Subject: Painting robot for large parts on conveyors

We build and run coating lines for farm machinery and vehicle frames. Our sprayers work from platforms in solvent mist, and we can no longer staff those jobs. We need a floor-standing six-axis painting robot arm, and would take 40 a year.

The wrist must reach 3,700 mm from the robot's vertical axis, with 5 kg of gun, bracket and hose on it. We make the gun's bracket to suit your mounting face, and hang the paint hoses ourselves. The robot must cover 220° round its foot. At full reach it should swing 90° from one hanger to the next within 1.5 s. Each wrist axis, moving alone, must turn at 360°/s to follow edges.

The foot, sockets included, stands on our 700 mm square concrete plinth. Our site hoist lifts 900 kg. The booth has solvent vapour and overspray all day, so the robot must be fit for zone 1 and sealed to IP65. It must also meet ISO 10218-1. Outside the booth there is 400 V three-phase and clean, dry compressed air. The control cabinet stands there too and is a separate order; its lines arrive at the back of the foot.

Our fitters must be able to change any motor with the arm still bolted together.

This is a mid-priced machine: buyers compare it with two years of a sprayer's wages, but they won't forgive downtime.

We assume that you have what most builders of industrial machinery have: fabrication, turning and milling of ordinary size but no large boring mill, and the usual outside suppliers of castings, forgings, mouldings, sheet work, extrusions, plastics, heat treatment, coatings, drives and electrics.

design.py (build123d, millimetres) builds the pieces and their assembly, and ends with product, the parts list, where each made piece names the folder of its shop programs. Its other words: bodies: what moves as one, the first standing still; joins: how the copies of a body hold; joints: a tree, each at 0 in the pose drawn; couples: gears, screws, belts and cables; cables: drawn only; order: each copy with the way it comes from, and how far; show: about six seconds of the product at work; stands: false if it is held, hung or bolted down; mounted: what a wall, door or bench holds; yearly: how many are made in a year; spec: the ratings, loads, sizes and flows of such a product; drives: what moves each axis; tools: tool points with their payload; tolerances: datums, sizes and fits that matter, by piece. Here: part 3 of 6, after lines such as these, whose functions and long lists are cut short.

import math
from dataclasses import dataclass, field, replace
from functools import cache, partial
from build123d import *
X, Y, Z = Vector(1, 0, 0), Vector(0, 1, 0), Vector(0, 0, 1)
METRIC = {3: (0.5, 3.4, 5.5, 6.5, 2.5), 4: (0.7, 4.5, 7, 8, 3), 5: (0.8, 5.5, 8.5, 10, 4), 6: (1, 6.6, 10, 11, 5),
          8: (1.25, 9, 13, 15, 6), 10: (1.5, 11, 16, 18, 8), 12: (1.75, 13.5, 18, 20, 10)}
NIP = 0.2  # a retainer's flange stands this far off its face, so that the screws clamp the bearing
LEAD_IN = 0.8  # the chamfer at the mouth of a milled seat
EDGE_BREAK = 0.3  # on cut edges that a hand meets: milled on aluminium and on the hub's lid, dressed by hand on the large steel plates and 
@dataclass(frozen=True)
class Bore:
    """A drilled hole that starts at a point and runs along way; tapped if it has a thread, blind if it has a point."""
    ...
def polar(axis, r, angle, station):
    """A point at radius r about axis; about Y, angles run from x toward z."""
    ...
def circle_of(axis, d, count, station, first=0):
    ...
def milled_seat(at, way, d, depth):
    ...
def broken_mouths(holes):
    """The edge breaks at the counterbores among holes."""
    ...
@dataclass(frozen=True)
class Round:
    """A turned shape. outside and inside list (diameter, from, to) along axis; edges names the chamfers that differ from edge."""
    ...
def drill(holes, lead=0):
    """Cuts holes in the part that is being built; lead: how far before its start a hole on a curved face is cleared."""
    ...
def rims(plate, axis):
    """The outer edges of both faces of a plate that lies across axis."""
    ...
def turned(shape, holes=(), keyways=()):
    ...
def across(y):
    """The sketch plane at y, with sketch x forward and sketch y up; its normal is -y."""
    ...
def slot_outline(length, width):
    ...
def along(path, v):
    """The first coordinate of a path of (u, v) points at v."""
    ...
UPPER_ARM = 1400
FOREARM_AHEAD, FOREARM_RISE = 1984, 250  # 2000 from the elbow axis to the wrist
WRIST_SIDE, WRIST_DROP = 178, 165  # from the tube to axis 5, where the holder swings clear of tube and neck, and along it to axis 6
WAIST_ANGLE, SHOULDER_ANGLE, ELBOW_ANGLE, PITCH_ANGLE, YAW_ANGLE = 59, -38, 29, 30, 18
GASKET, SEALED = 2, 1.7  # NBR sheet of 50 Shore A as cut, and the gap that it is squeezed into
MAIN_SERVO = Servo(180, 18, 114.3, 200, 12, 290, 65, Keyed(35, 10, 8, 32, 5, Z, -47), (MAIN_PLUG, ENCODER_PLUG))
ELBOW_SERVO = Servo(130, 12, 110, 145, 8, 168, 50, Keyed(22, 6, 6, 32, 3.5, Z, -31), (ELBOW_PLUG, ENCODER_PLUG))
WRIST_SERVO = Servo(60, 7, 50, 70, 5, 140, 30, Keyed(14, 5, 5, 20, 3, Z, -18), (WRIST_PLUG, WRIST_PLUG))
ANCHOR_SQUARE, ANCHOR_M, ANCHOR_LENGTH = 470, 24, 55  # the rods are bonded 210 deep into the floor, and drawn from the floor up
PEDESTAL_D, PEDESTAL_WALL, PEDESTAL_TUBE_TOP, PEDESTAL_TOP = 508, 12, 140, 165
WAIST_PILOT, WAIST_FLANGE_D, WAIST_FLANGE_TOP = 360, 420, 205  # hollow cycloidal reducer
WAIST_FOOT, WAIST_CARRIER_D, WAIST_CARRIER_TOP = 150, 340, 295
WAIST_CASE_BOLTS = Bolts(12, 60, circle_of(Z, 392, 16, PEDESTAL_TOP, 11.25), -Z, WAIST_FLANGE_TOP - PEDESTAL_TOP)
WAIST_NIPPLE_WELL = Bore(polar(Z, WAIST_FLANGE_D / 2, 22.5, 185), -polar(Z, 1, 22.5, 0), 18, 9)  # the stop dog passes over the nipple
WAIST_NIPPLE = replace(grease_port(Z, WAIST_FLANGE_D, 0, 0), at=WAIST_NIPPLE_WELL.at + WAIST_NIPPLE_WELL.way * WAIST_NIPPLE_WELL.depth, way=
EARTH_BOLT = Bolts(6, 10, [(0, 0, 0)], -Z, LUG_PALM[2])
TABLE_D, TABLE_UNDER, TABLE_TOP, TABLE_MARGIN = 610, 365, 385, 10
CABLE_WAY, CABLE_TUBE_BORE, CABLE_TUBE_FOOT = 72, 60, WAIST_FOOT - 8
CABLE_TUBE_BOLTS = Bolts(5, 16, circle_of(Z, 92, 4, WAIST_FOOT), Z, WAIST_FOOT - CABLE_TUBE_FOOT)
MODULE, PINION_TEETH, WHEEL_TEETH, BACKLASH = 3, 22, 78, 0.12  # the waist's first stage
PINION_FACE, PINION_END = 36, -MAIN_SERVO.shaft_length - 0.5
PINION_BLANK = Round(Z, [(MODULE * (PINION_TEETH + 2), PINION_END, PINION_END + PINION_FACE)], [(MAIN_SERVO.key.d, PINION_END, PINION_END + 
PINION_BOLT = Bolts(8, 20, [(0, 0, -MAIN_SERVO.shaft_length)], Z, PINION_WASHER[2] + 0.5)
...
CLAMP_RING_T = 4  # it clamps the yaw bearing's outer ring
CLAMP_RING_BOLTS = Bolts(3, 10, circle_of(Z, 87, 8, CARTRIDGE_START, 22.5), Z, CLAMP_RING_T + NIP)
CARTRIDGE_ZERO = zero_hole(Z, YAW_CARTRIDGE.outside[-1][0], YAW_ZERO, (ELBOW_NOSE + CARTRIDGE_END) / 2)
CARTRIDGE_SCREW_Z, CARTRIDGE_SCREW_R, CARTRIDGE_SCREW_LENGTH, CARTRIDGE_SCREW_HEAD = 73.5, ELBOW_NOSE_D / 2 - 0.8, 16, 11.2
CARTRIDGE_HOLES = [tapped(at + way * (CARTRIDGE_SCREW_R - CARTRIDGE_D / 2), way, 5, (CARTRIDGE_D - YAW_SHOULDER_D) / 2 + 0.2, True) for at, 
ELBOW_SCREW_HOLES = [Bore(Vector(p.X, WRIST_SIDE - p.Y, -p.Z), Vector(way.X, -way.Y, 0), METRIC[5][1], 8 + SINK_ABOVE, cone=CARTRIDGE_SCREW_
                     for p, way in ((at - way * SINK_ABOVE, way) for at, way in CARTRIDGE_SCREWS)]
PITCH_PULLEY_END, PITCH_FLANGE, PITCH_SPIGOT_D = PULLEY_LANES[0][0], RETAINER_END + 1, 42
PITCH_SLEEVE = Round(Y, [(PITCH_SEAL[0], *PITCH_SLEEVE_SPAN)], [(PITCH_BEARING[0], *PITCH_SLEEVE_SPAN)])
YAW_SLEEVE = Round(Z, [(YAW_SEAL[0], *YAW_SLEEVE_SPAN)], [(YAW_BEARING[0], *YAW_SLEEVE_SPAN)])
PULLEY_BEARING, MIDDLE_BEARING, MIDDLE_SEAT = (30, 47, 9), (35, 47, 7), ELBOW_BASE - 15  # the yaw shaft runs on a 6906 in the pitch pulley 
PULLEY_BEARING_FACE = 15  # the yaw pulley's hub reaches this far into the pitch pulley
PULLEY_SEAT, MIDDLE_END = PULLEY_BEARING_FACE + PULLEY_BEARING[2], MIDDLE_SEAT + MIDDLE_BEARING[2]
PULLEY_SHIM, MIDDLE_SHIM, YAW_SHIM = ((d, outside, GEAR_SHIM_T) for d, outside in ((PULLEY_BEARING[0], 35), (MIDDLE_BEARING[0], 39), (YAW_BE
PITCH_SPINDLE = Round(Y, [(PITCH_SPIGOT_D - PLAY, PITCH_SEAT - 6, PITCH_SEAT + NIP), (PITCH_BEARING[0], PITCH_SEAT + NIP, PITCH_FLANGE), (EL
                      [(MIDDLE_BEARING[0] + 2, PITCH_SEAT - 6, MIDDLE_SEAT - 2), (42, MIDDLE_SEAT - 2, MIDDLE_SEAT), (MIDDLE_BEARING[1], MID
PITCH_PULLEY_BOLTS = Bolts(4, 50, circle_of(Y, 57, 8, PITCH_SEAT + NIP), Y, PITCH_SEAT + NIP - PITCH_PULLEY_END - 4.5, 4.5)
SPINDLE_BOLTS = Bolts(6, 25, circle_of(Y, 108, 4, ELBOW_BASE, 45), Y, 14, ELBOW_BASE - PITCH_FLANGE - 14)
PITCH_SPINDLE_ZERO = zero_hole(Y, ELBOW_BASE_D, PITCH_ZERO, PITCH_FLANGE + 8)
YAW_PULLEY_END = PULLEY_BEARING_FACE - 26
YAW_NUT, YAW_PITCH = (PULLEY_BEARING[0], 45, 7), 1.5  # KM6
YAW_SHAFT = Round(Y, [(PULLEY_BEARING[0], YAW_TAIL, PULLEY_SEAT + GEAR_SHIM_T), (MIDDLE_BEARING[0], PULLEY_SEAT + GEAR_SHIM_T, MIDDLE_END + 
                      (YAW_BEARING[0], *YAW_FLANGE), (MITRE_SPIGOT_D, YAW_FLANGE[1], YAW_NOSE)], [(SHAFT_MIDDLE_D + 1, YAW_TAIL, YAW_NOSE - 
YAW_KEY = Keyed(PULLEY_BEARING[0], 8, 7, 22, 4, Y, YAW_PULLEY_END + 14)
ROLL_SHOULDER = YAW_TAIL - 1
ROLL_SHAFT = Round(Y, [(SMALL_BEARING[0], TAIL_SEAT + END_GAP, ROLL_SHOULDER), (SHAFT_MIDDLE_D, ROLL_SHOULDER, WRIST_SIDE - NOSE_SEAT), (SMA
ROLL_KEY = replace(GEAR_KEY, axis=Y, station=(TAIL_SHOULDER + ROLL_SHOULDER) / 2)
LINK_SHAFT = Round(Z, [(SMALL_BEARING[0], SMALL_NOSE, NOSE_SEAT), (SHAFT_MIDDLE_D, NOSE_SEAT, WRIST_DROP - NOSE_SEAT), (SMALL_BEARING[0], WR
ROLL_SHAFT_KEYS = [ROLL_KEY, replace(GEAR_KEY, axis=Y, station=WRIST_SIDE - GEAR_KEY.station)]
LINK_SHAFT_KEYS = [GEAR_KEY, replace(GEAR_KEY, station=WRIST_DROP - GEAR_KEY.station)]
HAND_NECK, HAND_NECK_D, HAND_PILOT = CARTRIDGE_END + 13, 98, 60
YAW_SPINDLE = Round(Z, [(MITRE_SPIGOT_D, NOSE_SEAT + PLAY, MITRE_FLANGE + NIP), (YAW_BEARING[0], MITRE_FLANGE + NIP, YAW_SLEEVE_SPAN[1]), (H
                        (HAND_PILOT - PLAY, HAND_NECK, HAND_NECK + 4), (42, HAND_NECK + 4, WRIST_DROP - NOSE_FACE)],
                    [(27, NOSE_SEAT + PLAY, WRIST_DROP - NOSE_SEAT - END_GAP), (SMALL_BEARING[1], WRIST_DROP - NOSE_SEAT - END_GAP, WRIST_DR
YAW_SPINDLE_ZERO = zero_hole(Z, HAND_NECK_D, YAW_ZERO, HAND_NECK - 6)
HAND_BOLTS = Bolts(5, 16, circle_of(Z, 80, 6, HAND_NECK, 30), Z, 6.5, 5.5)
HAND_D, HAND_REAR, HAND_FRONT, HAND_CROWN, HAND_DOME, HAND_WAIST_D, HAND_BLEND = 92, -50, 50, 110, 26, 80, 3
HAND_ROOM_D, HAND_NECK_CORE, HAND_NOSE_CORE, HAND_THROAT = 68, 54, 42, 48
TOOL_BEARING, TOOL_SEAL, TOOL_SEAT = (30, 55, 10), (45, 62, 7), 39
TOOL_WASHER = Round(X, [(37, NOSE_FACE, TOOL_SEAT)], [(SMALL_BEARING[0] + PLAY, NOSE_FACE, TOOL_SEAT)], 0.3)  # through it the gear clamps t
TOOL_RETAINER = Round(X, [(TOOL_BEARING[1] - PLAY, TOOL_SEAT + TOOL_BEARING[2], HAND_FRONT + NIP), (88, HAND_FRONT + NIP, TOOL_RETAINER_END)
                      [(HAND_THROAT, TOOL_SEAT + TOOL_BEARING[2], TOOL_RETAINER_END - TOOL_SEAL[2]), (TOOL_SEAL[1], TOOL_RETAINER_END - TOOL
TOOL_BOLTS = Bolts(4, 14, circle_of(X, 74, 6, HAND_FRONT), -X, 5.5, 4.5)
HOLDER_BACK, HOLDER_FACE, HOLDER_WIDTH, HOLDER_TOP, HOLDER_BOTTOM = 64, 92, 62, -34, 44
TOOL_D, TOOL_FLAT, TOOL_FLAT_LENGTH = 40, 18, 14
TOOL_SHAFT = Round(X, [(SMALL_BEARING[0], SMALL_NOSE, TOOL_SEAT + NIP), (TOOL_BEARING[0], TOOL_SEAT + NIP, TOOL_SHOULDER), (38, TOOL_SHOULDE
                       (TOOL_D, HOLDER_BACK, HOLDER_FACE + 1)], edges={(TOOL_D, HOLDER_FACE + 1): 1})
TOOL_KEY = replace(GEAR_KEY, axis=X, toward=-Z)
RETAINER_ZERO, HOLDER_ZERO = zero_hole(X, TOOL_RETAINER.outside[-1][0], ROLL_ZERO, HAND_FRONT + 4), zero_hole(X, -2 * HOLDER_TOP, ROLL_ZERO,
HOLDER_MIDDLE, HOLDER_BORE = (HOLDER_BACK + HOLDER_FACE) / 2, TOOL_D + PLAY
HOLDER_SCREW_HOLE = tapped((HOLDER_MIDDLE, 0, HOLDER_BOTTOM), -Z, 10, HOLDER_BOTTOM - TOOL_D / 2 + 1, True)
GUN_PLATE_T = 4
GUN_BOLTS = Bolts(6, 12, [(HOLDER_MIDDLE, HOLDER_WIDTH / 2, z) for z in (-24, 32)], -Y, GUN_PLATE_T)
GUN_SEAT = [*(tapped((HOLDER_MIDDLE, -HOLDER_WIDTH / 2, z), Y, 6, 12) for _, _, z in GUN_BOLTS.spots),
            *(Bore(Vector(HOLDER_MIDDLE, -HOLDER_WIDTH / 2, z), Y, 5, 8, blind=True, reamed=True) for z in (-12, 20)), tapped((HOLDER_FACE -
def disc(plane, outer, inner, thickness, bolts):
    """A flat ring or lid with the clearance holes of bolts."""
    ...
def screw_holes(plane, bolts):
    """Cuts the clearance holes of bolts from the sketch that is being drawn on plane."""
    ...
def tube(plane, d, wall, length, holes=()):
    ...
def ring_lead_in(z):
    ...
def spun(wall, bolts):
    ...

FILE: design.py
def involute(module, teeth, backlash):
    """One flank of a 20 degree tooth, from root to tip, as (radius, half the tooth's angle)."""
    pitch = module * teeth / 2
    base, root, tip = pitch * math.cos(math.radians(20)), pitch - 1.25 * module, pitch + module
    roll = lambda r: math.tan(math.acos(min(base / r, 1))) - math.acos(min(base / r, 1))
    half = (math.pi * module / 2 - backlash) / (2 * pitch) + roll(pitch)
    start = max(base, root)
    return [(r, half - roll(r)) for r in [root] * (root < base) + [start + (tip - start) * (k / 4) ** 1.5 for k in range(5)]]


def spur_outline(teeth):
    flank = involute(MODULE, teeth, BACKLASH)
    foot = len(flank) - 5
    edges = []
    for k in range(teeth):
        rise, fall, following = ([polar(Z, r, 360 * n / teeth + side * math.degrees(a), 0) for r, a in flank] for n, side in ((k, -1), (k, 1), (k + 1, -1)))
        edges += [Edge.make_spline(side[foot:]) for side in (rise, fall)] + [Edge.make_line(*side[:2]) for side in (rise, fall) if foot]
        edges.append(Edge.make_three_point_arc(rise[-1], polar(Z, flank[-1][0], 360 * k / teeth, 0), fall[-1]))
        edges.append(Edge.make_three_point_arc(fall[0], polar(Z, flank[0][0], 360 * (k + 0.5) / teeth, 0), following[0]))
    return Face(Wire(edges))


def make_waist_pinion():
    with BuildPart() as pinion:
        extrude(Pos(0, 0, PINION_END) * spur_outline(PINION_TEETH), PINION_FACE, dir=Z)
        add(replace(PINION_BLANK, outside=[(2 * PINION_BLANK.outside[0][0], *PINION_BLANK.outside[0][1:])]).solid(), mode=Mode.INTERSECT)
        add(MAIN_SERVO.key.hub_slot(), mode=Mode.SUBTRACT)
    return pinion.part


def make_junction_board():
    with BuildPart() as board:
        with BuildSketch():
            Rectangle(*BOARD_SIZE)
            with Locations(*BOARD_HOLES):
                Circle(BOARD_HOLE / 2, mode=Mode.SUBTRACT)
        extrude(amount=BOARD_T)
    return board.part


# ================================================================ Upper arm


def make_hub():
    return turned(HUB, [*HUB_BOLTS.tapped(), HUB_ZERO])


HUB_LID_HOLES = HUB_BOLTS.clear() + SHOULDER_CARRIER_BOLTS.clear() + [LID_POST_HOLE] + EARTH_BOLT.on(ARM_EARTH).tapped()


def make_hub_lid():
    return turned(HUB_LID, HUB_LID_HOLES + broken_mouths(HUB_LID_HOLES))


def make_elbow_eye():
    return turned(ELBOW_EYE, [*ELBOW_CASE_BOLTS.tapped(), EYE_ZERO])


def eye_scallop(strip):
    """The round cut, square to a side plate's last flat, that lets its nearer face touch the eye: its plane and radius."""
    way = strip.headings()[-1]
    face = strip.path if strip.t < 0 else [tuple(p)[:2] for p in strip.other_face()]
    half, rise = ARM_FRONT.path[-1][0], (ARM_FRONT.path[-1][1] - UPPER_ARM + EYE_D / 2) / way.Y
    radius, slope = (half**2 + rise**2) / (2 * rise), Vector(0, way.X, way.Y)
    lowest = Vector(0, along(face, UPPER_ARM - EYE_D / 2), UPPER_ARM - EYE_D / 2)
    return Plane(lowest + slope * radius, x_dir=X, z_dir=X.cross(slope)), radius


def arm_side(strip, holes=()):
    plane, radius = eye_scallop(strip)
    with BuildPart() as plate:
        with BuildSketch(Plane.XZ):
            with BuildLine():
                Polyline(*ARM_FRONT.path, *ARM_REAR.path[::-1], close=True)
            make_face()
            Circle(HUB_D / 2, mode=Mode.SUBTRACT)
        extrude(amount=HUB_D, both=True)
        extrude(Plane.YZ * strip.section(), HUB_D, both=True, mode=Mode.INTERSECT)
        with BuildSketch(plane):
            Circle(radius)
        extrude(amount=2 * ARM_T, both=True, mode=Mode.SUBTRACT)
        if holes:
            drill(holes, lead=1)
    return plate.part


def make_arm_outer_plate():
    return arm_side(ARM_OUTER, ARM_CLAMP_HOLES)


def make_arm_inner_plate():
    return arm_side(ARM_INNER)


def arm_cover(strip, holes=()):
    """The front or rear plate, which lies on the edges of the side plates and follows their crank."""
    with BuildPart() as plate:
        with BuildSketch(Plane.YZ):
            with BuildLine():
                Polyline(*ARM_OUTER.path, *ARM_INNER.path[::-1], close=True)
            make_face()
        extrude(amount=HUB_D, both=True)
        extrude(Plane.XZ * strip.section(), HUB_D, both=True, mode=Mode.INTERSECT)
        outside = [face for face in plate.faces() if face.normal_at().X * math.copysign(1, -strip.t) > 0.8]
        edges = ShapeList(edge for face in outside for edge in face.edges())
        ends = edges.filter_by(Axis.Y).sort_by(Axis.Z)
        chamfer([edge for edge in edges if abs(edge.tangent_at(0.5).Z) > 0.5] + [ends[0], ends[-1]], EDGE_BREAK)
        if holes:
            drill(holes, lead=ARM_T + 1)
    return plate.part


def make_arm_front_plate():
    return arm_cover(ARM_FRONT)


REAR_SLOPE = ARM_REAR.headings()[0]
ARM_VENT_HOLE = Bore(Vector(along(ARM_REAR.path, ARM_VENT[1]), *ARM_VENT[:2]), Vector(REAR_SLOPE.Y, 0, -REAR_SLOPE.X), ARM_VENT[2], 1)


def make_arm_rear_plate():
    return arm_cover(ARM_REAR, [ARM_VENT_HOLE])


def clamp_section(width):
    with BuildSketch() as section:
        Rectangle(width, CLAMP_HALF, align=(Align.CENTER, Align.MIN))
        fillet(section.vertices().group_by(Axis.Y)[-1], CLAMP_HALF - 4)
        with GridLocations(CONDUIT_APART, 0, 2, 1):
            Circle(CONDUIT_D / 2, mode=Mode.SUBTRACT)
    return section.sketch


@cache
def make_long_clamp():
    """Half of a twin conduit clamp; its split face is z = 0."""
    proud, width = CLAMP_RIB
    with BuildPart() as half:
        extrude(Plane.XZ * clamp_section(CLAMP_WIDTH), CLAMP_LONG / 2, both=True)
        for side in (-1, 1):
            extrude(across(side * CLAMP_LONG / 2) * clamp_section(CLAMP_WIDTH + 2 * proud), width, dir=-side * Y)
        drill([sleeve_hole(Vector(p) + Z * CLAMP_HALF, CLAMP_SLEEVE, CLAMP_HALF) for p in CLAMP_BOLTS.spots])
    return half.part


def sleeve_hole(at, sleeve, depth, play=0):
    return Bore(at, -Z, sleeve[1] + 0.4, depth, sink=sleeve[2] + 1, sink_depth=CLAMP_SINK + SLEEVE_FLANGE + play)


@cache
def make_conduit_guide():
    """It stands on z = 0; the mouths of its bores are flared."""
    with BuildPart() as guide:
        with BuildSketch(Plane.XZ):
            with Locations((0, CLAMP_HALF)):
                RectangleRounded(CLAMP_WIDTH, 2 * CLAMP_HALF, CLAMP_HALF - 4)
                with GridLocations(CONDUIT_APART, 0, 2, 1):
                    Circle(GUIDE_BORE / 2, mode=Mode.SUBTRACT)
        extrude(amount=GUIDE_LENGTH / 2, both=True)
        fillet([e for e in guide.edges().filter_by(GeomType.CIRCLE) if e.is_closed], 3)
        with BuildSketch(Plane.XZ):
            with Locations((EARTH_EYE.X, EARTH_EYE.Z)):
                Circle(EARTH_EYE_D / 2)
                Rectangle(EARTH_EYE_D, 2 - EARTH_EYE.Z, align=(Align.CENTER, Align.MIN))
                Circle(EARTH_EYE_BORE / 2, mode=Mode.SUBTRACT)
        extrude(amount=EARTH_EYE_D / 2, both=True)
        drill([sleeve_hole(Z * 2 * CLAMP_HALF, POST_SLEEVE, 2 * CLAMP_HALF, GUIDE_PLAY)])
    return guide.part


def make_conduit_loop():
    """It stands on z = 0, and the conduit runs along y through its rounded bore."""
    length, t = LOOP_FOOT
    with BuildPart() as loop:
        with BuildSketch(Plane.XZ) as section:
            Rectangle(LOOP_BORE + 2 * LOOP_WALL, LOOP_REACH + LOOP_BORE / 2 + LOOP_WALL, align=(Align.CENTER, Align.MIN))
            fillet(section.vertices().group_by(Axis.Y)[-1], LOOP_BORE / 2 + LOOP_WALL - 1)
            Rectangle(length, t, align=(Align.CENTER, Align.MIN))
            with Locations((0, LOOP_REACH)):
                Circle(LOOP_BORE / 2, mode=Mode.SUBTRACT)
        extrude(amount=LOOP_T / 2, both=True)
        fillet([e for e in loop.edges().filter_by(GeomType.CIRCLE) if e.is_closed], LOOP_WALL - 3)
        drill(LOOP_BOLTS.clear())
    return loop.part


@cache
def make_conduit_post():
    return turned(CONDUIT_POST)


# ================================================================ Elbow and head


def cheek_outline():
    with BuildSketch() as outline:
        Circle(CHEEK_R)
        Rectangle(2 * CHEEK_R, CHEEK_TOP, align=(Align.CENTER, Align.MIN))
        fillet(outline.vertices().group_by(Axis.Y)[-1], 6)
    return outline.sketch


def cheek_holes(side):
    return CHEEK_BOLTS[side].clear() + [Bore(p + side * Y * CHEEK_T, -side * Y, DOWEL_D, CHEEK_T, reamed=True) for p in CHEEK_DOWELS[side]]


def cheek(side, pilot, holes, slots=()):
    with BuildPart() as plate:
        with BuildSketch(across(side * HEAD_HALF)):
            add(cheek_outline())
        extrude(amount=CHEEK_T, dir=side * Y)
        chamfer(rims(plate, Axis.Y), EDGE_BREAK)
        drill([milled_seat(Y * side * face, Y * side * way, pilot, CHEEK_T) for face, way in ((CHEEK_OUT, -1), (HEAD_HALF, 1))] + holes + broken_mouths(holes))
        for at in slots:
            add(slide_slot(at, side * Y, DOWEL_SLOT_WIDTH, CHEEK_SLOT_DEPTH, DOWEL_SLIDE), mode=Mode.SUBTRACT)
    return plate.part


NEAR_CHEEK_HOLES = cheek_holes(-1) + SUPPORT_BOLTS.clear() + COVER_BOLTS.tapped()
FAR_CHEEK_HOLES = cheek_holes(1) + ELBOW_CARRIER_BOLTS.clear() + ELBOW_MOTOR_BOLTS.tapped() + ELBOW_CAN_BOLTS.tapped()


def make_near_cheek():
    return cheek(-1, SUPPORT_PILOT, NEAR_CHEEK_HOLES + [CHEEK_ZERO])


def make_far_cheek():
    return cheek(1, ELBOW_SERVO.pilot, FAR_CHEEK_HOLES + [ELBOW_VENT, ELBOW_OUTLET], [CARRIER_DOWEL_AT])


def make_support_ring():
    return turned(SUPPORT_RING, SUPPORT_BOLTS.tapped())


def make_elbow_cover():
    return turned(ELBOW_COVER, COVER_BOLTS.clear())


def make_elbow_can():
    return spun(ELBOW_CAN, ELBOW_CAN_BOLTS)


def make_elbow_gasket():
    return disc(across(CHEEK_OUT + GASKET), ELBOW_CAN_RIM, ELBOW_CAN_D + 6, GASKET, ELBOW_CAN_BOLTS)


HEAD_PLATE_HOLES = (PLATE_BOLTS.repeated([Z * FOREARM_RISE]).clear() + ELBOW_BUFFER_HOLES + CHEEK_BOLTS[-1].tapped() + CHEEK_BOLTS[1].tapped()
                    + [Bore(rear, -side * Y, DOWEL_D, DOWEL_DEPTH + 2, blind=True, reamed=True) for side, (rear, _) in CHEEK_DOWELS.items()])


def head_plate_outline():
    with BuildSketch() as outline:
        with Locations((HEAD_REAR, 0)):
            RectangleRounded(HEAD_FRONT - HEAD_REAR, 2 * HEAD_HALF, PLATE_CORNER, align=(Align.MIN, Align.CENTER))
    return outline.sketch


def make_head_plate():
    with BuildPart() as plate:
        extrude(Plane.XY.offset(PLATE_UNDER) * head_plate_outline(), HEAD_UNDER - PLATE_UNDER)
        chamfer(rims(plate, Axis.Z), EDGE_BREAK)
        drill(HEAD_PLATE_HOLES)
        add([slide_slot(front, -side * Y, DOWEL_SLOT_WIDTH, PLATE_SLOT_DEPTH, DOWEL_SLIDE) for side, (_, front) in CHEEK_DOWELS.items()], mode=Mode.SUBTRACT)
    return plate.part


def head_outline():
    with BuildSketch() as outline:
        with Locations((HEAD_REAR, 0)):
            Rectangle(HEAD_FRONT - HEAD_REAR, HEAD_HEIGHT, align=(Align.MIN, Align.CENTER))
        fillet(outline.vertices().group_by(Axis.Y)[-1].sort_by(Axis.X)[0], HEAD_CORNER)
    return outline.sketch


def head_room(stock=0):
    rear, front, half, ceiling = HEAD_ROOM
    taper = math.tan(math.radians(HEAD_ROOM_DRAFT))
    with BuildPart() as room:
        for z in (-HEAD_HEIGHT / 2 - stock, ceiling):
            less = (z + HEAD_HEIGHT / 2) * taper
            with BuildSketch(Plane.XY.offset(z)):
                with Locations(((rear + front) / 2, 0)):
                    Rectangle(front - rear - 2 * less, 2 * (half - less))
        loft(ruled=True)
        fillet(room.edges().group_by(Axis.Z)[-1].sort_by(Axis.X)[0], HEAD_CORNER - HEAD_ROOM_R)
        fillet([e for e in room.edges() if e.center().Z > -HEAD_HEIGHT / 2 + 1 and (abs(e.center().Y) > 1 or e.center().X > 0)], HEAD_ROOM_R)
    return room.part


DRIVE_SHIFTS = [X * x for x in DRIVE_X]
HEAD_HOLES = (CAP_BOLTS.repeated(DRIVE_SHIFTS).tapped() + GEARBOX_BOLTS.repeated(DRIVE_SHIFTS).tapped() + OVAL_BOLTS.tapped()
              + PLATE_BOLTS.tapped() + COLLAR_BOLTS.tapped() + HEAD_LID_BOLTS.tapped() + LOOP_BOLTS.on(LOOP_SEAT).tapped())
COLLAR_SEAT = milled_seat(X * HEAD_FRONT, -X, COLLAR_PILOT, HEAD_FRONT - HEAD_ROOM[1] + HEAD_ROOM_R + 4)

def slide_slot(at, way, width, depth, slide=DRIVE_SLIDE):
    """A slot in which a wrist drive or a dowel can slide each way along x."""
    return Solid.extrude(Plane(at, x_dir=X, z_dir=way) * Face(Wire(slot_outline(width + 2 * slide, width))), way * depth)


def slotted(part, bolts):
    """A flange with slots for its screws."""
    with BuildPart() as piece:
        add(part)
        add([slide_slot(h.at, h.way, width, depth) for h in bolts.clear() for width, depth in ((h.d, h.depth), (h.sink, h.sink_depth)) if width], mode=Mode.SUBTRACT)
    return piece.part


def make_head():
    with BuildPart() as head:
        extrude(Plane.XZ * head_outline(), HEAD_HALF, both=True)
        cross = head.edges().filter_by(Axis.Y)
        chamfer([*rims(head, Axis.Y), *cross.group_by(Axis.Z)[0], cross.group_by(Axis.X)[-1].sort_by(Axis.Z)[-1]], EDGE_BREAK)
        add(head_room(), mode=Mode.SUBTRACT)
        for side, width in DRIVE_SEATS.items():
            add([slide_slot(shift, side * Y, width, HEAD_HALF) for shift in DRIVE_SHIFTS], mode=Mode.SUBTRACT)
        chamfer([edge for face in head.faces().filter_by(Axis.Y) if abs(face.center().Y) > HEAD_HALF - 1 for wire in face.inner_wires() for edge in wire.edges()], LEAD_IN)
        with BuildSketch(HEAD_TOP):
            RectangleRounded(*HEAD_WINDOW, HEAD_WINDOW_R)
        extrude(amount=HEAD_ROOM[3] - HEAD_ROOM_R - HEAD_HEIGHT / 2, mode=Mode.SUBTRACT)
        drill([COLLAR_SEAT, *HEAD_HOLES])
    return head.part


def head_lid(z, thickness, opening=()):
    """The head's lid, or with an opening its gasket."""
    plane = HEAD_TOP.offset(z)
    with BuildPart() as piece:
        with BuildSketch(plane):
            RectangleRounded(*[2 * (row + HEAD_LID_LAND - 1) for row in HEAD_LID_ROWS], HEAD_WINDOW_R)
            if opening:
                RectangleRounded(*opening, HEAD_WINDOW_R, mode=Mode.SUBTRACT)
            screw_holes(plane, HEAD_LID_BOLTS)
        extrude(amount=thickness)
    return piece.part


def make_head_lid():
    with BuildPart() as lid:
        add(head_lid(SEALED, HEAD_LID_T))
        chamfer(lid.faces().sort_by(Axis.Z)[-1].outer_wire().edges(), EDGE_BREAK)
    return lid.part


def make_head_gasket():
    return head_lid(0, GASKET, HEAD_WINDOW)


@cache
def make_bearing_cap():
    return slotted(BEARING_CAP.solid(), CAP_BOLTS)


@cache
def make_cap_plug():
    return turned(CAP_PLUG)


@cache
def make_cross_shaft():
    return turned(CROSS_SHAFT, CROSS_BOLTS.clear() + STACK_BOLT.tapped(), [CROSS_KEYWAY])


@cache
def make_spacer():
    return turned(SPACER)


def oval_body(wall, start):
    """The oval can's outside (wall 0) or the room in it, from start to its closed end."""
    with BuildPart() as body:
        for y in (start, OVAL_END - wall):
            with BuildSketch(across(y)):
                with Locations((sum(OVAL_X) / 2, 0)):
                    SlotCenterToCenter(OVAL_X[1] - OVAL_X[0], 2 * (OVAL_R - wall - (y - OVAL_FOOT) * math.tan(math.radians(OVAL_DRAFT))))
        loft(ruled=True)
        fillet(body.faces().sort_by(Axis.Y)[-1].edges(), OVAL_EDGE - wall)
    return body.part


def oval_skin():
    with BuildPart() as can:
        extrude(across(OVAL_FOOT) * head_outline(), OVAL_RIM_T, dir=Y)
        add(oval_body(0, OVAL_FOOT))
        fillet([e for e in can.edges() if abs(e.center().Y - OVAL_FOOT - OVAL_RIM_T) < 0.01 and abs(e.center().Z) < OVAL_R and HEAD_REAR + 8 < e.center().X < HEAD_FRONT - 8 and e.length > 100], 3)
    return can.part


def make_oval_can():
    with BuildPart() as can:
        add(oval_skin())
        for k, size in enumerate((EDGE_BREAK, OVAL_RIM_CHAMFER)):
            chamfer(can.faces().filter_by(Axis.Y).sort_by(Axis.Y)[k].outer_wire().edges(), size)
        add(oval_body(OVAL_WALL, OVAL_FOOT), mode=Mode.SUBTRACT)
        with BuildSketch(across(OVAL_FOOT + OVAL_SEAT_T)):
            with Locations(*[(p.X, p.Z) for p in (seat + out * OVAL_SEAT_OUT for seat, out in OVAL_SEATS)]):
                Circle(OVAL_SEAT_D / 2)
        extrude(amount=OVAL_RIM_T - OVAL_SEAT_T, dir=Y, mode=Mode.SUBTRACT)
        drill(OVAL_BOLTS.clear(SEALED) + [OVAL_PORT, OVAL_VENT], lead=1)
    return can.part


def make_oval_gasket():
    plane = across(HEAD_HALF + GASKET)
    with BuildPart() as gasket:
        with BuildSketch(plane):
            add(head_outline())
            with Locations((sum(OVAL_X) / 2, 0)):
                SlotCenterToCenter(OVAL_X[1] - OVAL_X[0], 2 * (OVAL_R - OVAL_WALL), mode=Mode.SUBTRACT)
            screw_holes(plane, OVAL_BOLTS)
        extrude(amount=GASKET)
    return gasket.part


# ================================================================ Forearm


def half_ring(thickness):
    """Packing for one side of the collar, slotted so that it slides in round the screws."""
    with BuildPart() as half:
        with BuildSketch(Plane.YZ):
            Circle(COLLAR_D / 2)
            Circle(COLLAR_PILOT / 2 + 0.5, mode=Mode.SUBTRACT)
            with Locations((PACKING_APART / 2, 0)):
                Rectangle(COLLAR_D, COLLAR_D, align=(Align.MIN, Align.CENTER), mode=Mode.INTERSECT)
            top = max(COLLAR_BOLTS.spots, key=lambda p: p.Z)
            Rectangle(2 * abs(top.Y), 2 * top.Z, mode=Mode.SUBTRACT)
            for spot in (p for p in COLLAR_BOLTS.spots if p.Y > 0):
                with Locations((spot.Y / 2, spot.Z)):
                    SlotCenterToCenter(spot.Y, METRIC[COLLAR_BOLTS.m][1], mode=Mode.SUBTRACT)
        extrude(amount=thickness)
    return half.part


@cache
def make_collar_packing():
    return half_ring(PACKING_T)


@cache
def make_collar_shim():
    return half_ring(SHIM_T)


def make_collar():
    return turned(COLLAR, COLLAR_BOLTS.clear(COLLAR_GAP) + JACK_HOLES)


def make_forearm_tube():
    return tube(Plane.YZ.offset(TUBE_START), TUBE_D, TUBE_WALL, TUBE_END - TUBE_START)


def neck_loft(rows):
    """A smooth body along x through rows of (x, half width, half height, fullness); fullness 2 is an ellipse."""
    def section(x, a, b, n):
        turns = [math.radians(22.5 * k) for k in range(16)]
        reach = [(abs(math.cos(t) / a) ** n + abs(math.sin(t) / b) ** n) ** (-1 / n) for t in turns]
        return Wire([Edge.make_spline([(x, r * math.cos(t), r * math.sin(t)) for r, t in zip(reach, turns)], periodic=True)])
    return Solid.make_loft([section(*row) for row in rows])


def barrel_rod(d, start, end):
    return Solid.make_cylinder(d / 2, end - start, Plane(Y * start, x_dir=X, z_dir=Y))


def neck_room():
    with BuildPart() as room:
        with BuildSketch(Plane.YZ.offset(NECK_END)):
            RectangleRounded(*BELT_WAY)
        extrude(amount=NECK[-1][0] - NECK_END)
        add(neck_loft(NECK_ROOM))
    return room.part


HOUSING_SEATS = [milled_seat(Y * BARREL_NEAR, Y, BARREL_MOUTH, LID_SEAT_END - BARREL_NEAR), milled_seat(Y * BARREL_FAR, -Y, PITCH_BEARING[1], BARREL_FAR - PITCH_SEAT),
                 milled_seat(X * (NECK_END - NECK_SOCKET), X, TUBE_SEAT_D, NECK_SOCKET)]


def make_wrist_housing():
    with BuildPart() as housing:
        add([Round(Y, [(BARREL_D, BARREL_NEAR, BARREL_FAR)], edge=EDGE_BREAK).solid(), neck_loft(NECK)])
        add([barrel_rod(BARREL_ROOM_D, BARREL_NEAR, BARREL_ROOM_END), neck_room(), barrel_rod(PITCH_SHOULDER_D, 0, BARREL_FAR)], mode=Mode.SUBTRACT)
        add([barrel_rod(BARREL_D + 2, *span) for span in ((-TUBE_D, BARREL_NEAR), (BARREL_FAR, TUBE_D))], mode=Mode.SUBTRACT)
        drill([*HOUSING_SEATS, *RETAINER_BOLTS.tapped(), *LID_SCREW_HOLES, BARREL_ZERO])
    return housing.part


def make_wrist_lid():
    return turned(WRIST_LID, [LID_PLUG_HOLE, *LID_PULLER_HOLES])


def make_pitch_retainer():
    return turned(PITCH_RETAINER, RETAINER_BOLTS.clear(NIP))


# ================================================================ Wrist


def make_pitch_spindle():
    return turned(PITCH_SPINDLE, [*SPINDLE_BOLTS.clear(), *PITCH_PULLEY_BOLTS.tapped(), PITCH_SPINDLE_ZERO])


def make_pitch_sleeve():
    return turned(PITCH_SLEEVE)


def fan_loft(rows):
    """A bent body from the plane of the wrist elbow's base to that of its nose."""
    crotch, circles = Vector(0, ELBOW_BASE, -ELBOW_NOSE), []
    for angle, near, far in rows:
        out = Vector(0, math.sin(math.radians(angle)), math.cos(math.radians(angle)))
        plane = Plane(crotch + out * (near + far) / 2, x_dir=-out, z_dir=out.cross(X))
        circles.append(Wire([Edge.make_circle((far - near) / 2, plane, a, a + 90) for a in range(0, 360, 90)]))
    return Solid.make_loft(circles)


def nose_rod(d, start, end=ELBOW_NOSE):
    """A cylinder on axis 5, between two distances from the apex."""
    return Solid.make_cylinder(d / 2, end - start, Plane((0, WRIST_SIDE, -start), x_dir=X, z_dir=-Z))


def make_wrist_elbow():
    with BuildPart() as elbow:
        add(fan_loft(ELBOW_SKIN))
        add(fan_loft(ELBOW_ROOM), mode=Mode.SUBTRACT)
        for bore in (barrel_rod(ELBOW_PILOT_D, ELBOW_BASE, ELBOW_BASE + 5), barrel_rod(GEAR_ROOM_D, ELBOW_BASE, WRIST_SIDE - GEAR_ROOM_DEPTH),
                     nose_rod(CARTRIDGE_D, CARTRIDGE_ROOM), nose_rod(GEAR_ROOM_D, GEAR_ROOM_DEPTH)):
            add(bore, mode=Mode.SUBTRACT)
        drill(SPINDLE_BOLTS.tapped() + ELBOW_SCREW_HOLES)
    return elbow.part


def make_yaw_shaft():
    return turned(YAW_SHAFT, SHAFT_MITRE_BOLTS.tapped(), [YAW_KEY])


def end_threads(shaft):
    """The holes for a gear screw in each end of a shaft."""
    return [replace(GEAR_BOLT.tapped()[0], at=shaft.axis * station, way=shaft.axis * side) for station, side in ((shaft.outside[0][1], 1), (shaft.outside[-1][2], -1))]


def make_roll_shaft():
    return turned(ROLL_SHAFT, end_threads(ROLL_SHAFT), ROLL_SHAFT_KEYS)


def make_link_shaft():
    return turned(LINK_SHAFT, end_threads(LINK_SHAFT), LINK_SHAFT_KEYS)


def make_yaw_cartridge():
    return turned(YAW_CARTRIDGE, [*CARTRIDGE_HOLES, *CLAMP_RING_BOLTS.tapped(), CARTRIDGE_ZERO])


CLAMP_RING = Round(Z, [(CARTRIDGE_D - 1, YAW_FACE - CLAMP_RING_T, YAW_FACE)], [(YAW_SHOULDER_D, YAW_FACE - CLAMP_RING_T, YAW_FACE)], 0.3)


def make_clamp_ring():
    return turned(CLAMP_RING, CLAMP_RING_BOLTS.clear(NIP))


def make_yaw_spindle():
    return turned(YAW_SPINDLE, [*HAND_BOLTS.clear(), *SPINDLE_MITRE_BOLTS.tapped(), YAW_SPINDLE_ZERO])


def make_yaw_sleeve():
    return turned(YAW_SLEEVE)


def hand_rod(d, start, end):
    """A cylinder on axis 6, in the hand's frame."""
    return Solid.make_cylinder(d / 2, end - start, Plane((start, 0, WRIST_DROP), x_dir=Z, z_dir=X))


def hand_skin(stock=0):
    taper = (HAND_NECK_D - HAND_WAIST_D) / 2 / (WRIST_DROP - HAND_NECK)
    with BuildPart() as skin:
        with BuildSketch(Plane.XZ) as section:
            with Locations((HAND_REAR, WRIST_DROP)):
                Rectangle(HAND_FRONT + stock - HAND_REAR, HAND_D / 2, align=(Align.MIN, Align.MIN))
                Circle(HAND_CROWN, align=(Align.MIN, Align.CENTER), mode=Mode.INTERSECT)
            fillet(section.vertices().group_by(Axis.Y)[-1].sort_by(Axis.X)[0], HAND_DOME)
        revolve(axis=Axis((0, 0, WRIST_DROP), X))
        add(Solid.make_cone(HAND_NECK_D / 2 + stock * taper, HAND_WAIST_D / 2, WRIST_DROP - HAND_NECK + stock, Plane.XY.offset(HAND_NECK - stock)))
        fillet(skin.edges().filter_by(GeomType.BSPLINE), HAND_BLEND)
    return skin.part


def hand_room(past=0):
    with BuildPart() as room:
        with Locations((0, 0, WRIST_DROP)):
            Sphere(HAND_ROOM_D / 2, rotation=(90, 0, 0))
        add(hand_rod(HAND_NOSE_CORE, 10, HAND_FRONT + past))
        add(Solid.make_cylinder(HAND_NECK_CORE / 2, WRIST_DROP - HAND_NECK + past - 10, Plane.XY.offset(HAND_NECK - past)))
    return room.part


HAND_HOLES = HAND_BOLTS.tapped() + TOOL_BOLTS.repeated([Z * WRIST_DROP]).tapped()


def make_hand():
    with BuildPart() as hand:
        add(hand_skin())
        add(hand_room(), mode=Mode.SUBTRACT)
        add(Solid.make_cylinder(HAND_PILOT / 2, 5, Plane.XY.offset(HAND_NECK)), mode=Mode.SUBTRACT)
        add([hand_rod(TOOL_BEARING[1], TOOL_SEAT, HAND_FRONT), hand_rod(HAND_THROAT, 20, HAND_FRONT)], mode=Mode.SUBTRACT)
        drill(HAND_HOLES)
    return hand.part


def make_tool_retainer():
    return turned(TOOL_RETAINER, [*TOOL_BOLTS.clear(NIP), RETAINER_ZERO])


def make_tool_washer():
    return turned(TOOL_WASHER)


def make_tool_shaft():
    with BuildPart() as shaft:
        add(turned(TOOL_SHAFT, end_threads(TOOL_SHAFT)[:1], [TOOL_KEY]))
        with Locations((HOLDER_MIDDLE, 0, TOOL_FLAT)):
            Box(TOOL_FLAT_LENGTH, TOOL_D, TOOL_D, align=(Align.CENTER, Align.CENTER, Align.MIN), mode=Mode.SUBTRACT)
    return shaft.part


def holder_outline():
    with BuildSketch() as outline:
        with Locations((0, (HOLDER_TOP + HOLDER_BOTTOM) / 2)):
            RectangleRounded(HOLDER_WIDTH, HOLDER_BOTTOM - HOLDER_TOP, 2)
    return outline.sketch


HOLDER_HOLES = [HOLDER_SCREW_HOLE, *GUN_BOLTS.tapped(), *GUN_SEAT, HOLDER_ZERO]


def make_gun_holder():
    with BuildPart() as holder:
        with BuildSketch(Plane.YZ.offset(HOLDER_BACK)):
            add(holder_outline())
            Circle(HOLDER_BORE / 2, mode=Mode.SUBTRACT)
        extrude(amount=HOLDER_FACE - HOLDER_BACK)
        drill(HOLDER_HOLES)
    return holder.part


def make_gun_plate():
    plane = across(HOLDER_WIDTH / 2 + GUN_PLATE_T)
    with BuildPart() as plate:
        with BuildSketch(plane):
            with Locations((HOLDER_MIDDLE, (HOLDER_TOP + HOLDER_BOTTOM) / 2)):
                RectangleRounded(HOLDER_FACE - HOLDER_BACK, HOLDER_BOTTOM - HOLDER_TOP, 3)
            screw_holes(plane, GUN_BOLTS)
        extrude(amount=GUN_PLATE_T)
    return plate.part


# ================================================================ Bought units


def hexagon(plane, flats, height, mode=Mode.ADD):
    """Adds a hexagonal prism to the part that is being built, or cuts it."""
    outline = Wire.make_polygon([polar(Z, flats / math.sqrt(3), 60 * k, 0) for k in range(6)])
    add(Solid.extrude(plane * Face(outline), plane.z_dir * height), mode=mode)


@cache
def cap_screw(m, length):
    """ISO 4762."""
    head, key = METRIC[m][2], METRIC[m][4]
    with BuildPart() as screw:
        add(Round(Z, [(m, -length, 0), (head, 0, m)], edge=0, edges={(m, -length): min(0.1 * m, 0.6), (head, m): 0.09 * m}).solid())
        hexagon(Plane.XY.offset(m), key, -0.55 * m, Mode.SUBTRACT)
    return screw.part


@cache
def set_screw(m, length):
    """ISO 4026."""
    with BuildPart() as screw:
        add(Round(Z, [(m, -length, 0)], edge=0, edges={(m, -length): 0.6}).solid())
        hexagon(Plane.XY, m / 2, -0.39 * length, Mode.SUBTRACT)
    return screw.part


@cache
def make_cartridge_screw():
    """ISO 10642."""
    with BuildPart() as screw:
        add(Round(Z, [(5, -CARTRIDGE_SCREW_LENGTH, 0)]).solid())
        Cone(2.5, CARTRIDGE_SCREW_HEAD / 2, CARTRIDGE_SCREW_HEAD / 2 - 2.5, align=(Align.CENTER, Align.CENTER, Align.MAX))
        hexagon(Plane.XY, 3, -2.2, Mode.SUBTRACT)
    return screw.part


@cache
def make_anchor_rod():
    return turned(Round(Z, [(ANCHOR_M, -ANCHOR_LENGTH, 0)]))


@cache
def nut(thread, flats, height):
    with BuildPart() as piece:
        hexagon(Plane.XY, flats, height)
        add(Round(Z, [(1.16 * flats, 0, height)], [(thread, 0, height)], 0, {(1.16 * flats, z): min(0.07 * flats, 0.25 * height) for z in (0, height)}).solid(), mode=Mode.INTERSECT)
    return piece.part


@cache
def washer(bore, outside, thickness):
    return turned(Round(Z, [(outside, 0, thickness)], [(bore, 0, thickness)], 0))


@cache
def flanged_sleeve(bore, outside, flange):
    under = SLEEVE_LENGTH - SLEEVE_FLANGE
    return turned(Round(Z, [(outside, 0, under), (flange, under, SLEEVE_LENGTH)], [(bore, 0, SLEEVE_LENGTH)], 0.3))


@cache
def dowel(d, length):
    """ISO 2338."""
    return turned(Round(Z, [(d, 0, length)], edge=0.1 * d))


@cache
def make_standoff():
    with BuildPart() as standoff:
        hexagon(Plane.XY.rotated((0, 0, 30)), 5.5, STANDOFF)
        add(Round(Z, [(6.49, 0, STANDOFF)], edge=0.44).solid(), mode=Mode.INTERSECT)
        add(Round(Z, [(3, -6, -0.75), (2.35, -0.75, 0)], edge=0, edges={(3, -6): 0.3}).solid())
        drill([Bore(Z * STANDOFF, -Z, 3, 6)])
    return standoff.part


@cache
def buffer(d, height, stud, length):
    return turned(Round(Z, [(stud, -length, 0), (d, 0, height)], edge=0, edges={(d, height): 3}))


@cache
def parallel_key(width, height, length):
    """DIN 6885 A, lying on z = 0 along x."""
    with BuildPart() as piece:
        with BuildSketch():
            SlotOverall(length, width)
        extrude(amount=height)
        chamfer(piece.edges().filter_by(Axis.Z, reverse=True), 0.25)
    return piece.part


def make_yaw_nut():
    """DIN 981, standing on z = 0."""
    thread, outside, height = YAW_NUT
    with BuildPart() as piece:
        add(Round(Z, [(outside, 0, height)], [(thread, 0, height)], 0, {(outside, 0): 2, (outside, height): 0.5}).solid())
        with PolarLocations(outside / 2, 4):
            Box(4, 5, 2 * height, mode=Mode.SUBTRACT)
    return piece.part


@cache
def bearing_ring(size, outer):
    """One ring of a rolling bearing that stands on z = 0; the rolling parts are left out"""
    bore, outside, width = size
    split = bore + 0.32 * (outside - bore)
    return turned(Round(Z, [(outside if outer else split, 0, width)], [(split + 0.5 if outer else bore, 0, width)], 0.3))


@cache
def ridged_ring(size, outer):
    """One ring of a crossed roller or thin ball bearing; the row of rollers or balls is a ridge on the inner ring, in the track of the outer"""
    bore, outside, width = size
    track, ridge, gap = (bore + outside) / 4 - 0.35, 0.25 * width, 0.25 if outer else -0.25
    back = (outside if outer else bore) / 2
    with BuildPart() as ring:
        with BuildSketch(Plane.XZ) as section:
            with BuildLine():
                Polyline((back, 0), (track + gap, 0), (track + gap, width / 2 - ridge), (track + gap + ridge, width / 2), (track + gap, width / 2 + ridge), (track + gap, width), (back, width), close=True)
            make_face()
            chamfer(section.vertices().group_by(Axis.X)[-1 if outer else 0], 0.05 * width)
        revolve(axis=Axis.Z)
    return ring.part


@cache
def lip_seal(size):
    """DIN 3760, closed face on z = 0; its dust lip is left out"""
    r, h, w = size[0] / 2, (size[1] - size[0]) / 2, size[2]
    ring = [(0.93, 0), (1, 0.1), (1, 0.9), (0.93, 1), (0.76, 1), (0.72, 0.95), (0.72, 0.28)]
    lip = [(0.3, 0.28), (0.25, 0.42), (0.3, 0.56), (0.36, 0.8), (0.3, 0.95), (0.23, 0.95), (0, 0.72), (0.205, 0.28), (0.22, 0)]
    with BuildPart() as seal:
        with BuildSketch(Plane.XZ):
            with BuildLine():
                Polyline(*[(r + a * h, b * w) for a, b in ring], *[(r + a * w, b * w) for a, b in lip], close=True)
            make_face()
        revolve(axis=Axis.Z)
    return seal.part


def rotor_steps(servo):
    """Shaft, magnets, brake disc and code disc of a servo's rotor, as (diameter, from, to)."""
    d, (stator, brake) = servo.key.d, servo.stations()
    shoulder = PINION_END + PINION_FACE if servo is MAIN_SERVO else -3
    return [(d, -servo.shaft_length, shoulder), (d + 5, shoulder, 2 * servo.plate), (0.5 * servo.flange, 2 * servo.plate, stator - servo.plate), (d, stator - servo.plate, stator + 8),
            (0.6 * servo.flange, stator + 8, stator + 12), (d, stator + 12, brake + 6), (0.35 * servo.flange, brake + 6, brake + 8)]


def servo_room(servo):
    """What the rotor turns in: close at its bearings, with an air gap round the discs."""
    steps = rotor_steps(servo)[1:]
    ends = [steps[0][1], *(a[2] + (0.05 if a[0] > b[0] else -0.05) for a, b in zip(steps, steps[1:])), steps[-1][2] + 2]
    return Round(Z, [(d + (1.5 if k % 2 else 0.05), a, b) for k, ((d, _, _), a, b) in enumerate(zip(steps, ends, ends[1:]))], edge=0).solid()


def servo_section(servo):
    with BuildSketch() as section:
        Rectangle(servo.flange, servo.flange)
        Rectangle(*[servo.circle - METRIC[servo.screw][2] - 4] * 2, rotation=45, mode=Mode.INTERSECT)
    return section.sketch


@cache
def servo_stator(servo_name):
    servo = SERVOS[servo_name]
    with BuildPart() as stator:
        with BuildSketch():
            Rectangle(servo.flange, servo.flange)
            Circle(0.64 * servo.flange + 2 * (servo.flange < 100), mode=Mode.INTERSECT)
        extrude(amount=servo.plate)
        extrude(servo_section(servo), servo.stations()[0])
        add(Round(Z, [(servo.pilot, -3, 0)], edge=0, edges={(servo.pilot, -3): 0.5}).solid())
        add(servo_room(servo), mode=Mode.SUBTRACT)
        drill(servo.bolts((0, 0, 0), Z, 0, 0).clear())
    return stator.part


def angled_socket(servo, k, foot):
    """A socket's thread, and behind it a housing that reaches along foot to the motor."""
    mouth, plug = servo.sockets()[k], servo.plugs[k]
    housing = mouth.location * Pos(-plug.d / 2, -plug.d / 2, -plug.d) * Solid.make_box(plug.d, plug.d, plug.d)
    return [housing, Pos(foot) * housing, Solid.make_cylinder(plug.thread / 2, plug.depth, mouth)]

@cache
def servo_brake(servo_name):
    servo = SERVOS[servo_name]
    start, end = servo.stations()
    with BuildPart() as brake:
        extrude(Pos(0, 0, start) * servo_section(servo), end - start)
        if servo is WRIST_SERVO:
            add([*angled_socket(servo, 0, -X * 6), *angled_socket(servo, 1, -X * 6)])
        else:
            add(angled_socket(servo, 0, Z * (end + servo.plugs[0].d / 2 - servo.sockets()[0].origin.Z)))
        add(servo_room(servo), mode=Mode.SUBTRACT)
    return brake.part


@cache
def servo_encoder(servo_name):
    servo = SERVOS[servo_name]
    with BuildPart() as encoder:
        add(Round(Z, [(0.56 * servo.flange, servo.stations()[1], servo.length)], edge=1).solid())
        if servo is not WRIST_SERVO:
            add(angled_socket(servo, 1, Y * 6))
        add(servo_room(servo), mode=Mode.SUBTRACT)
    return encoder.part


@cache
def motor_plug(plug):
    """Its coupling nut stands on z = 0."""
    return turned(Round(Z, [(plug.d, 0, 14), (plug.d - 3, 14, plug.length - 8), (plug.d - 6, plug.length - 8, plug.length)], [(plug.thread, 0, plug.depth + 2)]))


@cache
def servo_rotor(servo_name):
    servo = SERVOS[servo_name]
    return turned(Round(Z, rotor_steps(servo), edge=0, edges={(servo.key.d, -servo.shaft_length): 0.8}), PINION_BOLT.tapped() * (servo is MAIN_SERVO), [servo.key])


SERVOS = {"main": MAIN_SERVO, "elbow": ELBOW_SERVO, "wrist": WRIST_SERVO}


def crank_gears(axis, circle, d, foot, start, end, first=0):
    """Adds the three spur gears on the eccentric shafts of a cycloidal reducer; their teeth are left out"""
    shape = Round(axis, sorted([(d, *sorted((start, end))), (0.3 * d, *sorted((foot, start)))], key=lambda step: step[1]), edge=0).solid()
    add([Pos(p) * shape for p in circle_of(axis, circle, 3, 0, first)])


def make_waist_reducer_case():
    shape = Round(Z, [(WAIST_PILOT, WAIST_FOOT, PEDESTAL_TOP), (WAIST_FLANGE_D, PEDESTAL_TOP, WAIST_FLANGE_TOP), (370, WAIST_FLANGE_TOP, 275)],
                  [(WAIST_CARRIER_D + 0.1, WAIST_FOOT, 180), (324.1, 180, 245), (WAIST_CARRIER_D + 0.1, 245, 275)], 1)
    return turned(shape, WAIST_CASE_BOLTS.clear() + [WAIST_NIPPLE_WELL, WAIST_NIPPLE])


def make_waist_reducer_carrier():
    with BuildPart() as carrier:
        add(Round(Z, [(WAIST_CARRIER_D, WAIST_FOOT, 179.95), (324, 179.95, 245.05), (WAIST_CARRIER_D, 245.05, WAIST_CARRIER_TOP)],
                  [(CABLE_WAY, WAIST_FOOT, 235), (112, 235, 245), (100.1, 245, 278), (250, 278, WAIST_CARRIER_TOP)], 1, {(CABLE_WAY, WAIST_FOOT): 0}).solid())
        add(ring_lead_in(WAIST_FOOT), mode=Mode.SUBTRACT)
        crank_gears(Z, 172, 70, 278, 281, 293, WAIST_MOTOR_ANGLE)
        drill(WAIST_CARRIER_BOLTS.clear() + CABLE_TUBE_BOLTS.tapped())
    return carrier.part


def make_waist_reducer_input():
    with BuildPart() as wheel:
        extrude(Pos(0, 0, WHEEL_SPAN[0]) * spur_outline(WHEEL_TEETH), WHEEL_SPAN[1] - WHEEL_SPAN[0], dir=Z)
        add(Round(Z, [(110, 235.05, 244.95), (100, 244.95, WHEEL_SPAN[0])], edge=0).solid())
        drill([Bore(Z * TABLE_UNDER, -Z, CABLE_WAY + 4, TABLE_UNDER)])
    return wheel.part


def make_shoulder_reducer_case():
    flange = SHOULDER_FACE - SHOULDER_FLANGE_T
    shape = Round(Y, [(SHOULDER_PILOT, -205, flange), (SHOULDER_FLANGE_D, flange, SHOULDER_FACE), (SHOULDER_PILOT, SHOULDER_FACE, -82)], [(290.1, -205, -180), (270.1, -180, -110), (290.1, -110, -82)], 1)
    return turned(shape, SHOULDER_CASE_BOLTS.clear(DRUM_LIP) + [SHOULDER_NIPPLE, SHOULDER_GREASE_OUTLET])


def make_shoulder_reducer_carrier():
    with BuildPart() as carrier:
        add(Round(Y, [(SHOULDER_CARRIER_D, SHOULDER_OUTPUT, -205), (290, -205, -180.05), (270, -180.05, -109.95), (290, -109.95, -84)], [(62, -150, -140), (50.1, -140, -84)], 1).solid())
        crank_gears(Y, 156, 104, -84, -82, -70, 30)
        drill(SHOULDER_CARRIER_BOLTS.tapped())
    return carrier.part


def input_gear(servo, face, steps, mouth):
    """A reducer's input gear, bored and keyed for the motor whose flange is at y = face; its teeth are left out"""
    end = face - servo.shaft_length - 2
    with BuildPart() as gear:
        add(Round(Y, steps, [(servo.key.d, end, mouth)], 0.3).solid())
        add(replace(servo.key, axis=Y, station=(end + face) / 2, toward=Z if servo is WRIST_SERVO else -X).hub_slot(face - end), mode=Mode.SUBTRACT)
    return gear.part


def make_shoulder_reducer_input():
    return input_gear(MAIN_SERVO, SHOULDER_MOTOR_FACE, [(60, -149.95, -140.05), (50, -140.05, -64)], -64)


def make_elbow_reducer_case():
    shape = Round(Y, [(ELBOW_PILOT - 5, -15, ELBOW_PILOT_END), (ELBOW_PILOT, ELBOW_PILOT_END, EYE_FAR), (ELBOW_FLANGE_D, EYE_FAR, ELBOW_FLANGE_END)], [(180.1, -15, 5), (164.1, 5, 45), (196.1, 45, ELBOW_FLANGE_END)], 1)
    return turned(shape, ELBOW_CASE_BOLTS.clear() + [ELBOW_NIPPLE, ELBOW_GREASE_OUTLET])


def make_elbow_reducer_carrier():
    with BuildPart() as carrier:
        add(Round(Y, [(180, -15, 4.95), (164, 4.95, 45.05), (196, 45.05, HEAD_HALF), (ELBOW_SERVO.pilot, HEAD_HALF, HEAD_HALF + 6)], [(34.1, -15, 20), (44, 20, 30), (34.1, 30, HEAD_HALF + 6)], 1).solid())
        crank_gears(Y, 100, 64, -15, -17, -29, 90)
        drill(ELBOW_CARRIER_BOLTS.tapped() + [Bore(p, -Y, DOWEL_D, DOWEL_DEPTH + 2, blind=True) for p in CARRIER_PIN_HOLES])
    return carrier.part


def make_elbow_reducer_input():
    return input_gear(ELBOW_SERVO, CHEEK_OUT, [(34, -29, 20.05), (42, 20.05, 29.95), (34, 29.95, 102)], 102)


@cache
def make_gearbox_case():
    flange = HEAD_HALF + GEARBOX_FLANGE_T
    with BuildPart() as case:
        add(Round(Y, [(GEARBOX_PILOT, 62, HEAD_HALF), (CAP_D, HEAD_HALF, flange), (76, flange, GEARBOX_END - 16)]).solid())
        with BuildSketch(across(GEARBOX_END)):
            RectangleRounded(62, 62, 4)
        extrude(amount=16)
        add(Round(Y, [(50.1, 62, 70), (60.1, 70, 100), (32, 100, 110), (26.1, 110, GEARBOX_END - 4), (WRIST_SERVO.pilot, GEARBOX_END - 4, GEARBOX_END)], edge=0).solid(), mode=Mode.SUBTRACT)
        drill(WRIST_MOTOR_BOLTS.tapped())
    return slotted(case.part, GEARBOX_BOLTS)


@cache
def make_gearbox_output():
    return turned(Round(Y, [(50, GEARBOX_OUTPUT, 70.05), (60, 70.05, 99.95)], [(20, GEARBOX_OUTPUT, GEARBOX_OUTPUT + 5)]), CROSS_BOLTS.tapped())


@cache
def make_gearbox_input():
    return input_gear(WRIST_SERVO, GEARBOX_END, [(30, 100.05, 109.95), (26, 109.95, GEARBOX_END - 5)], GEARBOX_END - 5)


# ATL10: the belt's land and back from its pitch line, and half a tooth as (half width, depth under the pitch line)
BELT_LAND, BELT_BACK, BELT_TOOTH = 0.85, 1.15, [(3.6, 0.85), (2.4, 3.3)]


def pulley(k, bores, hubs, gap, keyed=None, holes=()):
    """A flanged AT10 pulley in the lane of belt k. bores and hubs list (diameter, from, to); gap: the angle of one of its tooth gaps."""
    tip, (start, end) = PULLEY_R - BELT_LAND - 0.15, PULLEY_LANES[k]
    with BuildPart() as wheel:
        with BuildSketch(across(end)):
            Circle(tip)
            with PolarLocations(tip, PULLEY_TEETH, gap):
                Polygon((1, 4.2), (-2.6, 2.5), (-2.6, -2.5), (1, -4.2), align=None, mode=Mode.SUBTRACT)
        extrude(amount=end - start)
        add([barrel_rod(PULLEY_FLANGE, y, y + 1.5) for y in (start, end - 1.5)] + [barrel_rod(*hub) for hub in hubs])
        add(Round(Y, [(2 * PULLEY_FLANGE, bores[0][1], bores[-1][2])], bores, 0.4).solid(), mode=Mode.INTERSECT)
        if keyed:
            add(keyed.hub_slot(), mode=Mode.SUBTRACT)
        if holes:
            drill(holes)
    return wheel.part


def drive_pulley(k):
    span = (CROSS_SHOULDER - (k + 2) * LANE, CROSS_SHOULDER - k * LANE)
    return pulley(k, [(CROSS_D, *span)], [(40, *span)], 90, CROSS_KEY)


WRIST_GAP = 90 + 180 / PULLEY_TEETH + PITCH_ANGLE  # where the belts' teeth meet the pulleys in the wrist


def make_pitch_pulley():
    bores = [(PULLEY_BEARING[1], PITCH_PULLEY_END, PULLEY_SEAT), (PITCH_SPIGOT_D, PULLEY_SEAT, PITCH_SEAT)]
    return pulley(0, bores, [(PITCH_SEAL[0] - 2, PULLEY_LANES[0][1], PITCH_SEAT)], WRIST_GAP, holes=PITCH_PULLEY_BOLTS.clear(NIP))


def make_yaw_pulley():
    """Its face is recessed for the yaw shaft's nut and a socket spanner."""
    bores = [(YAW_NUT[1] + 11, PULLEY_LANES[1][0], YAW_PULLEY_END), (YAW_KEY.d, YAW_PULLEY_END, PULLEY_BEARING_FACE)]
    return pulley(1, bores, [(44, YAW_PULLEY_END, PULLEY_BEARING_FACE - 1), (PULLEY_SHIM[1], YAW_PULLEY_END, PULLEY_BEARING_FACE)], WRIST_GAP, YAW_KEY)


def make_roll_pulley():
    hubs = [(GEAR_SHIM[1], TAIL_SHOULDER, ROLL_SHOULDER), (30, TAIL_SHOULDER + 1, ROLL_SHOULDER)]
    return pulley(2, [(ROLL_KEY.d, TAIL_SHOULDER, ROLL_SHOULDER)], hubs, WRIST_GAP, ROLL_KEY)


def belt_length(span):
    """As it is bought, before it is stretched."""
    return 2 * (span - BELT_STRETCH) + PULLEY_TEETH * BELT_PITCH
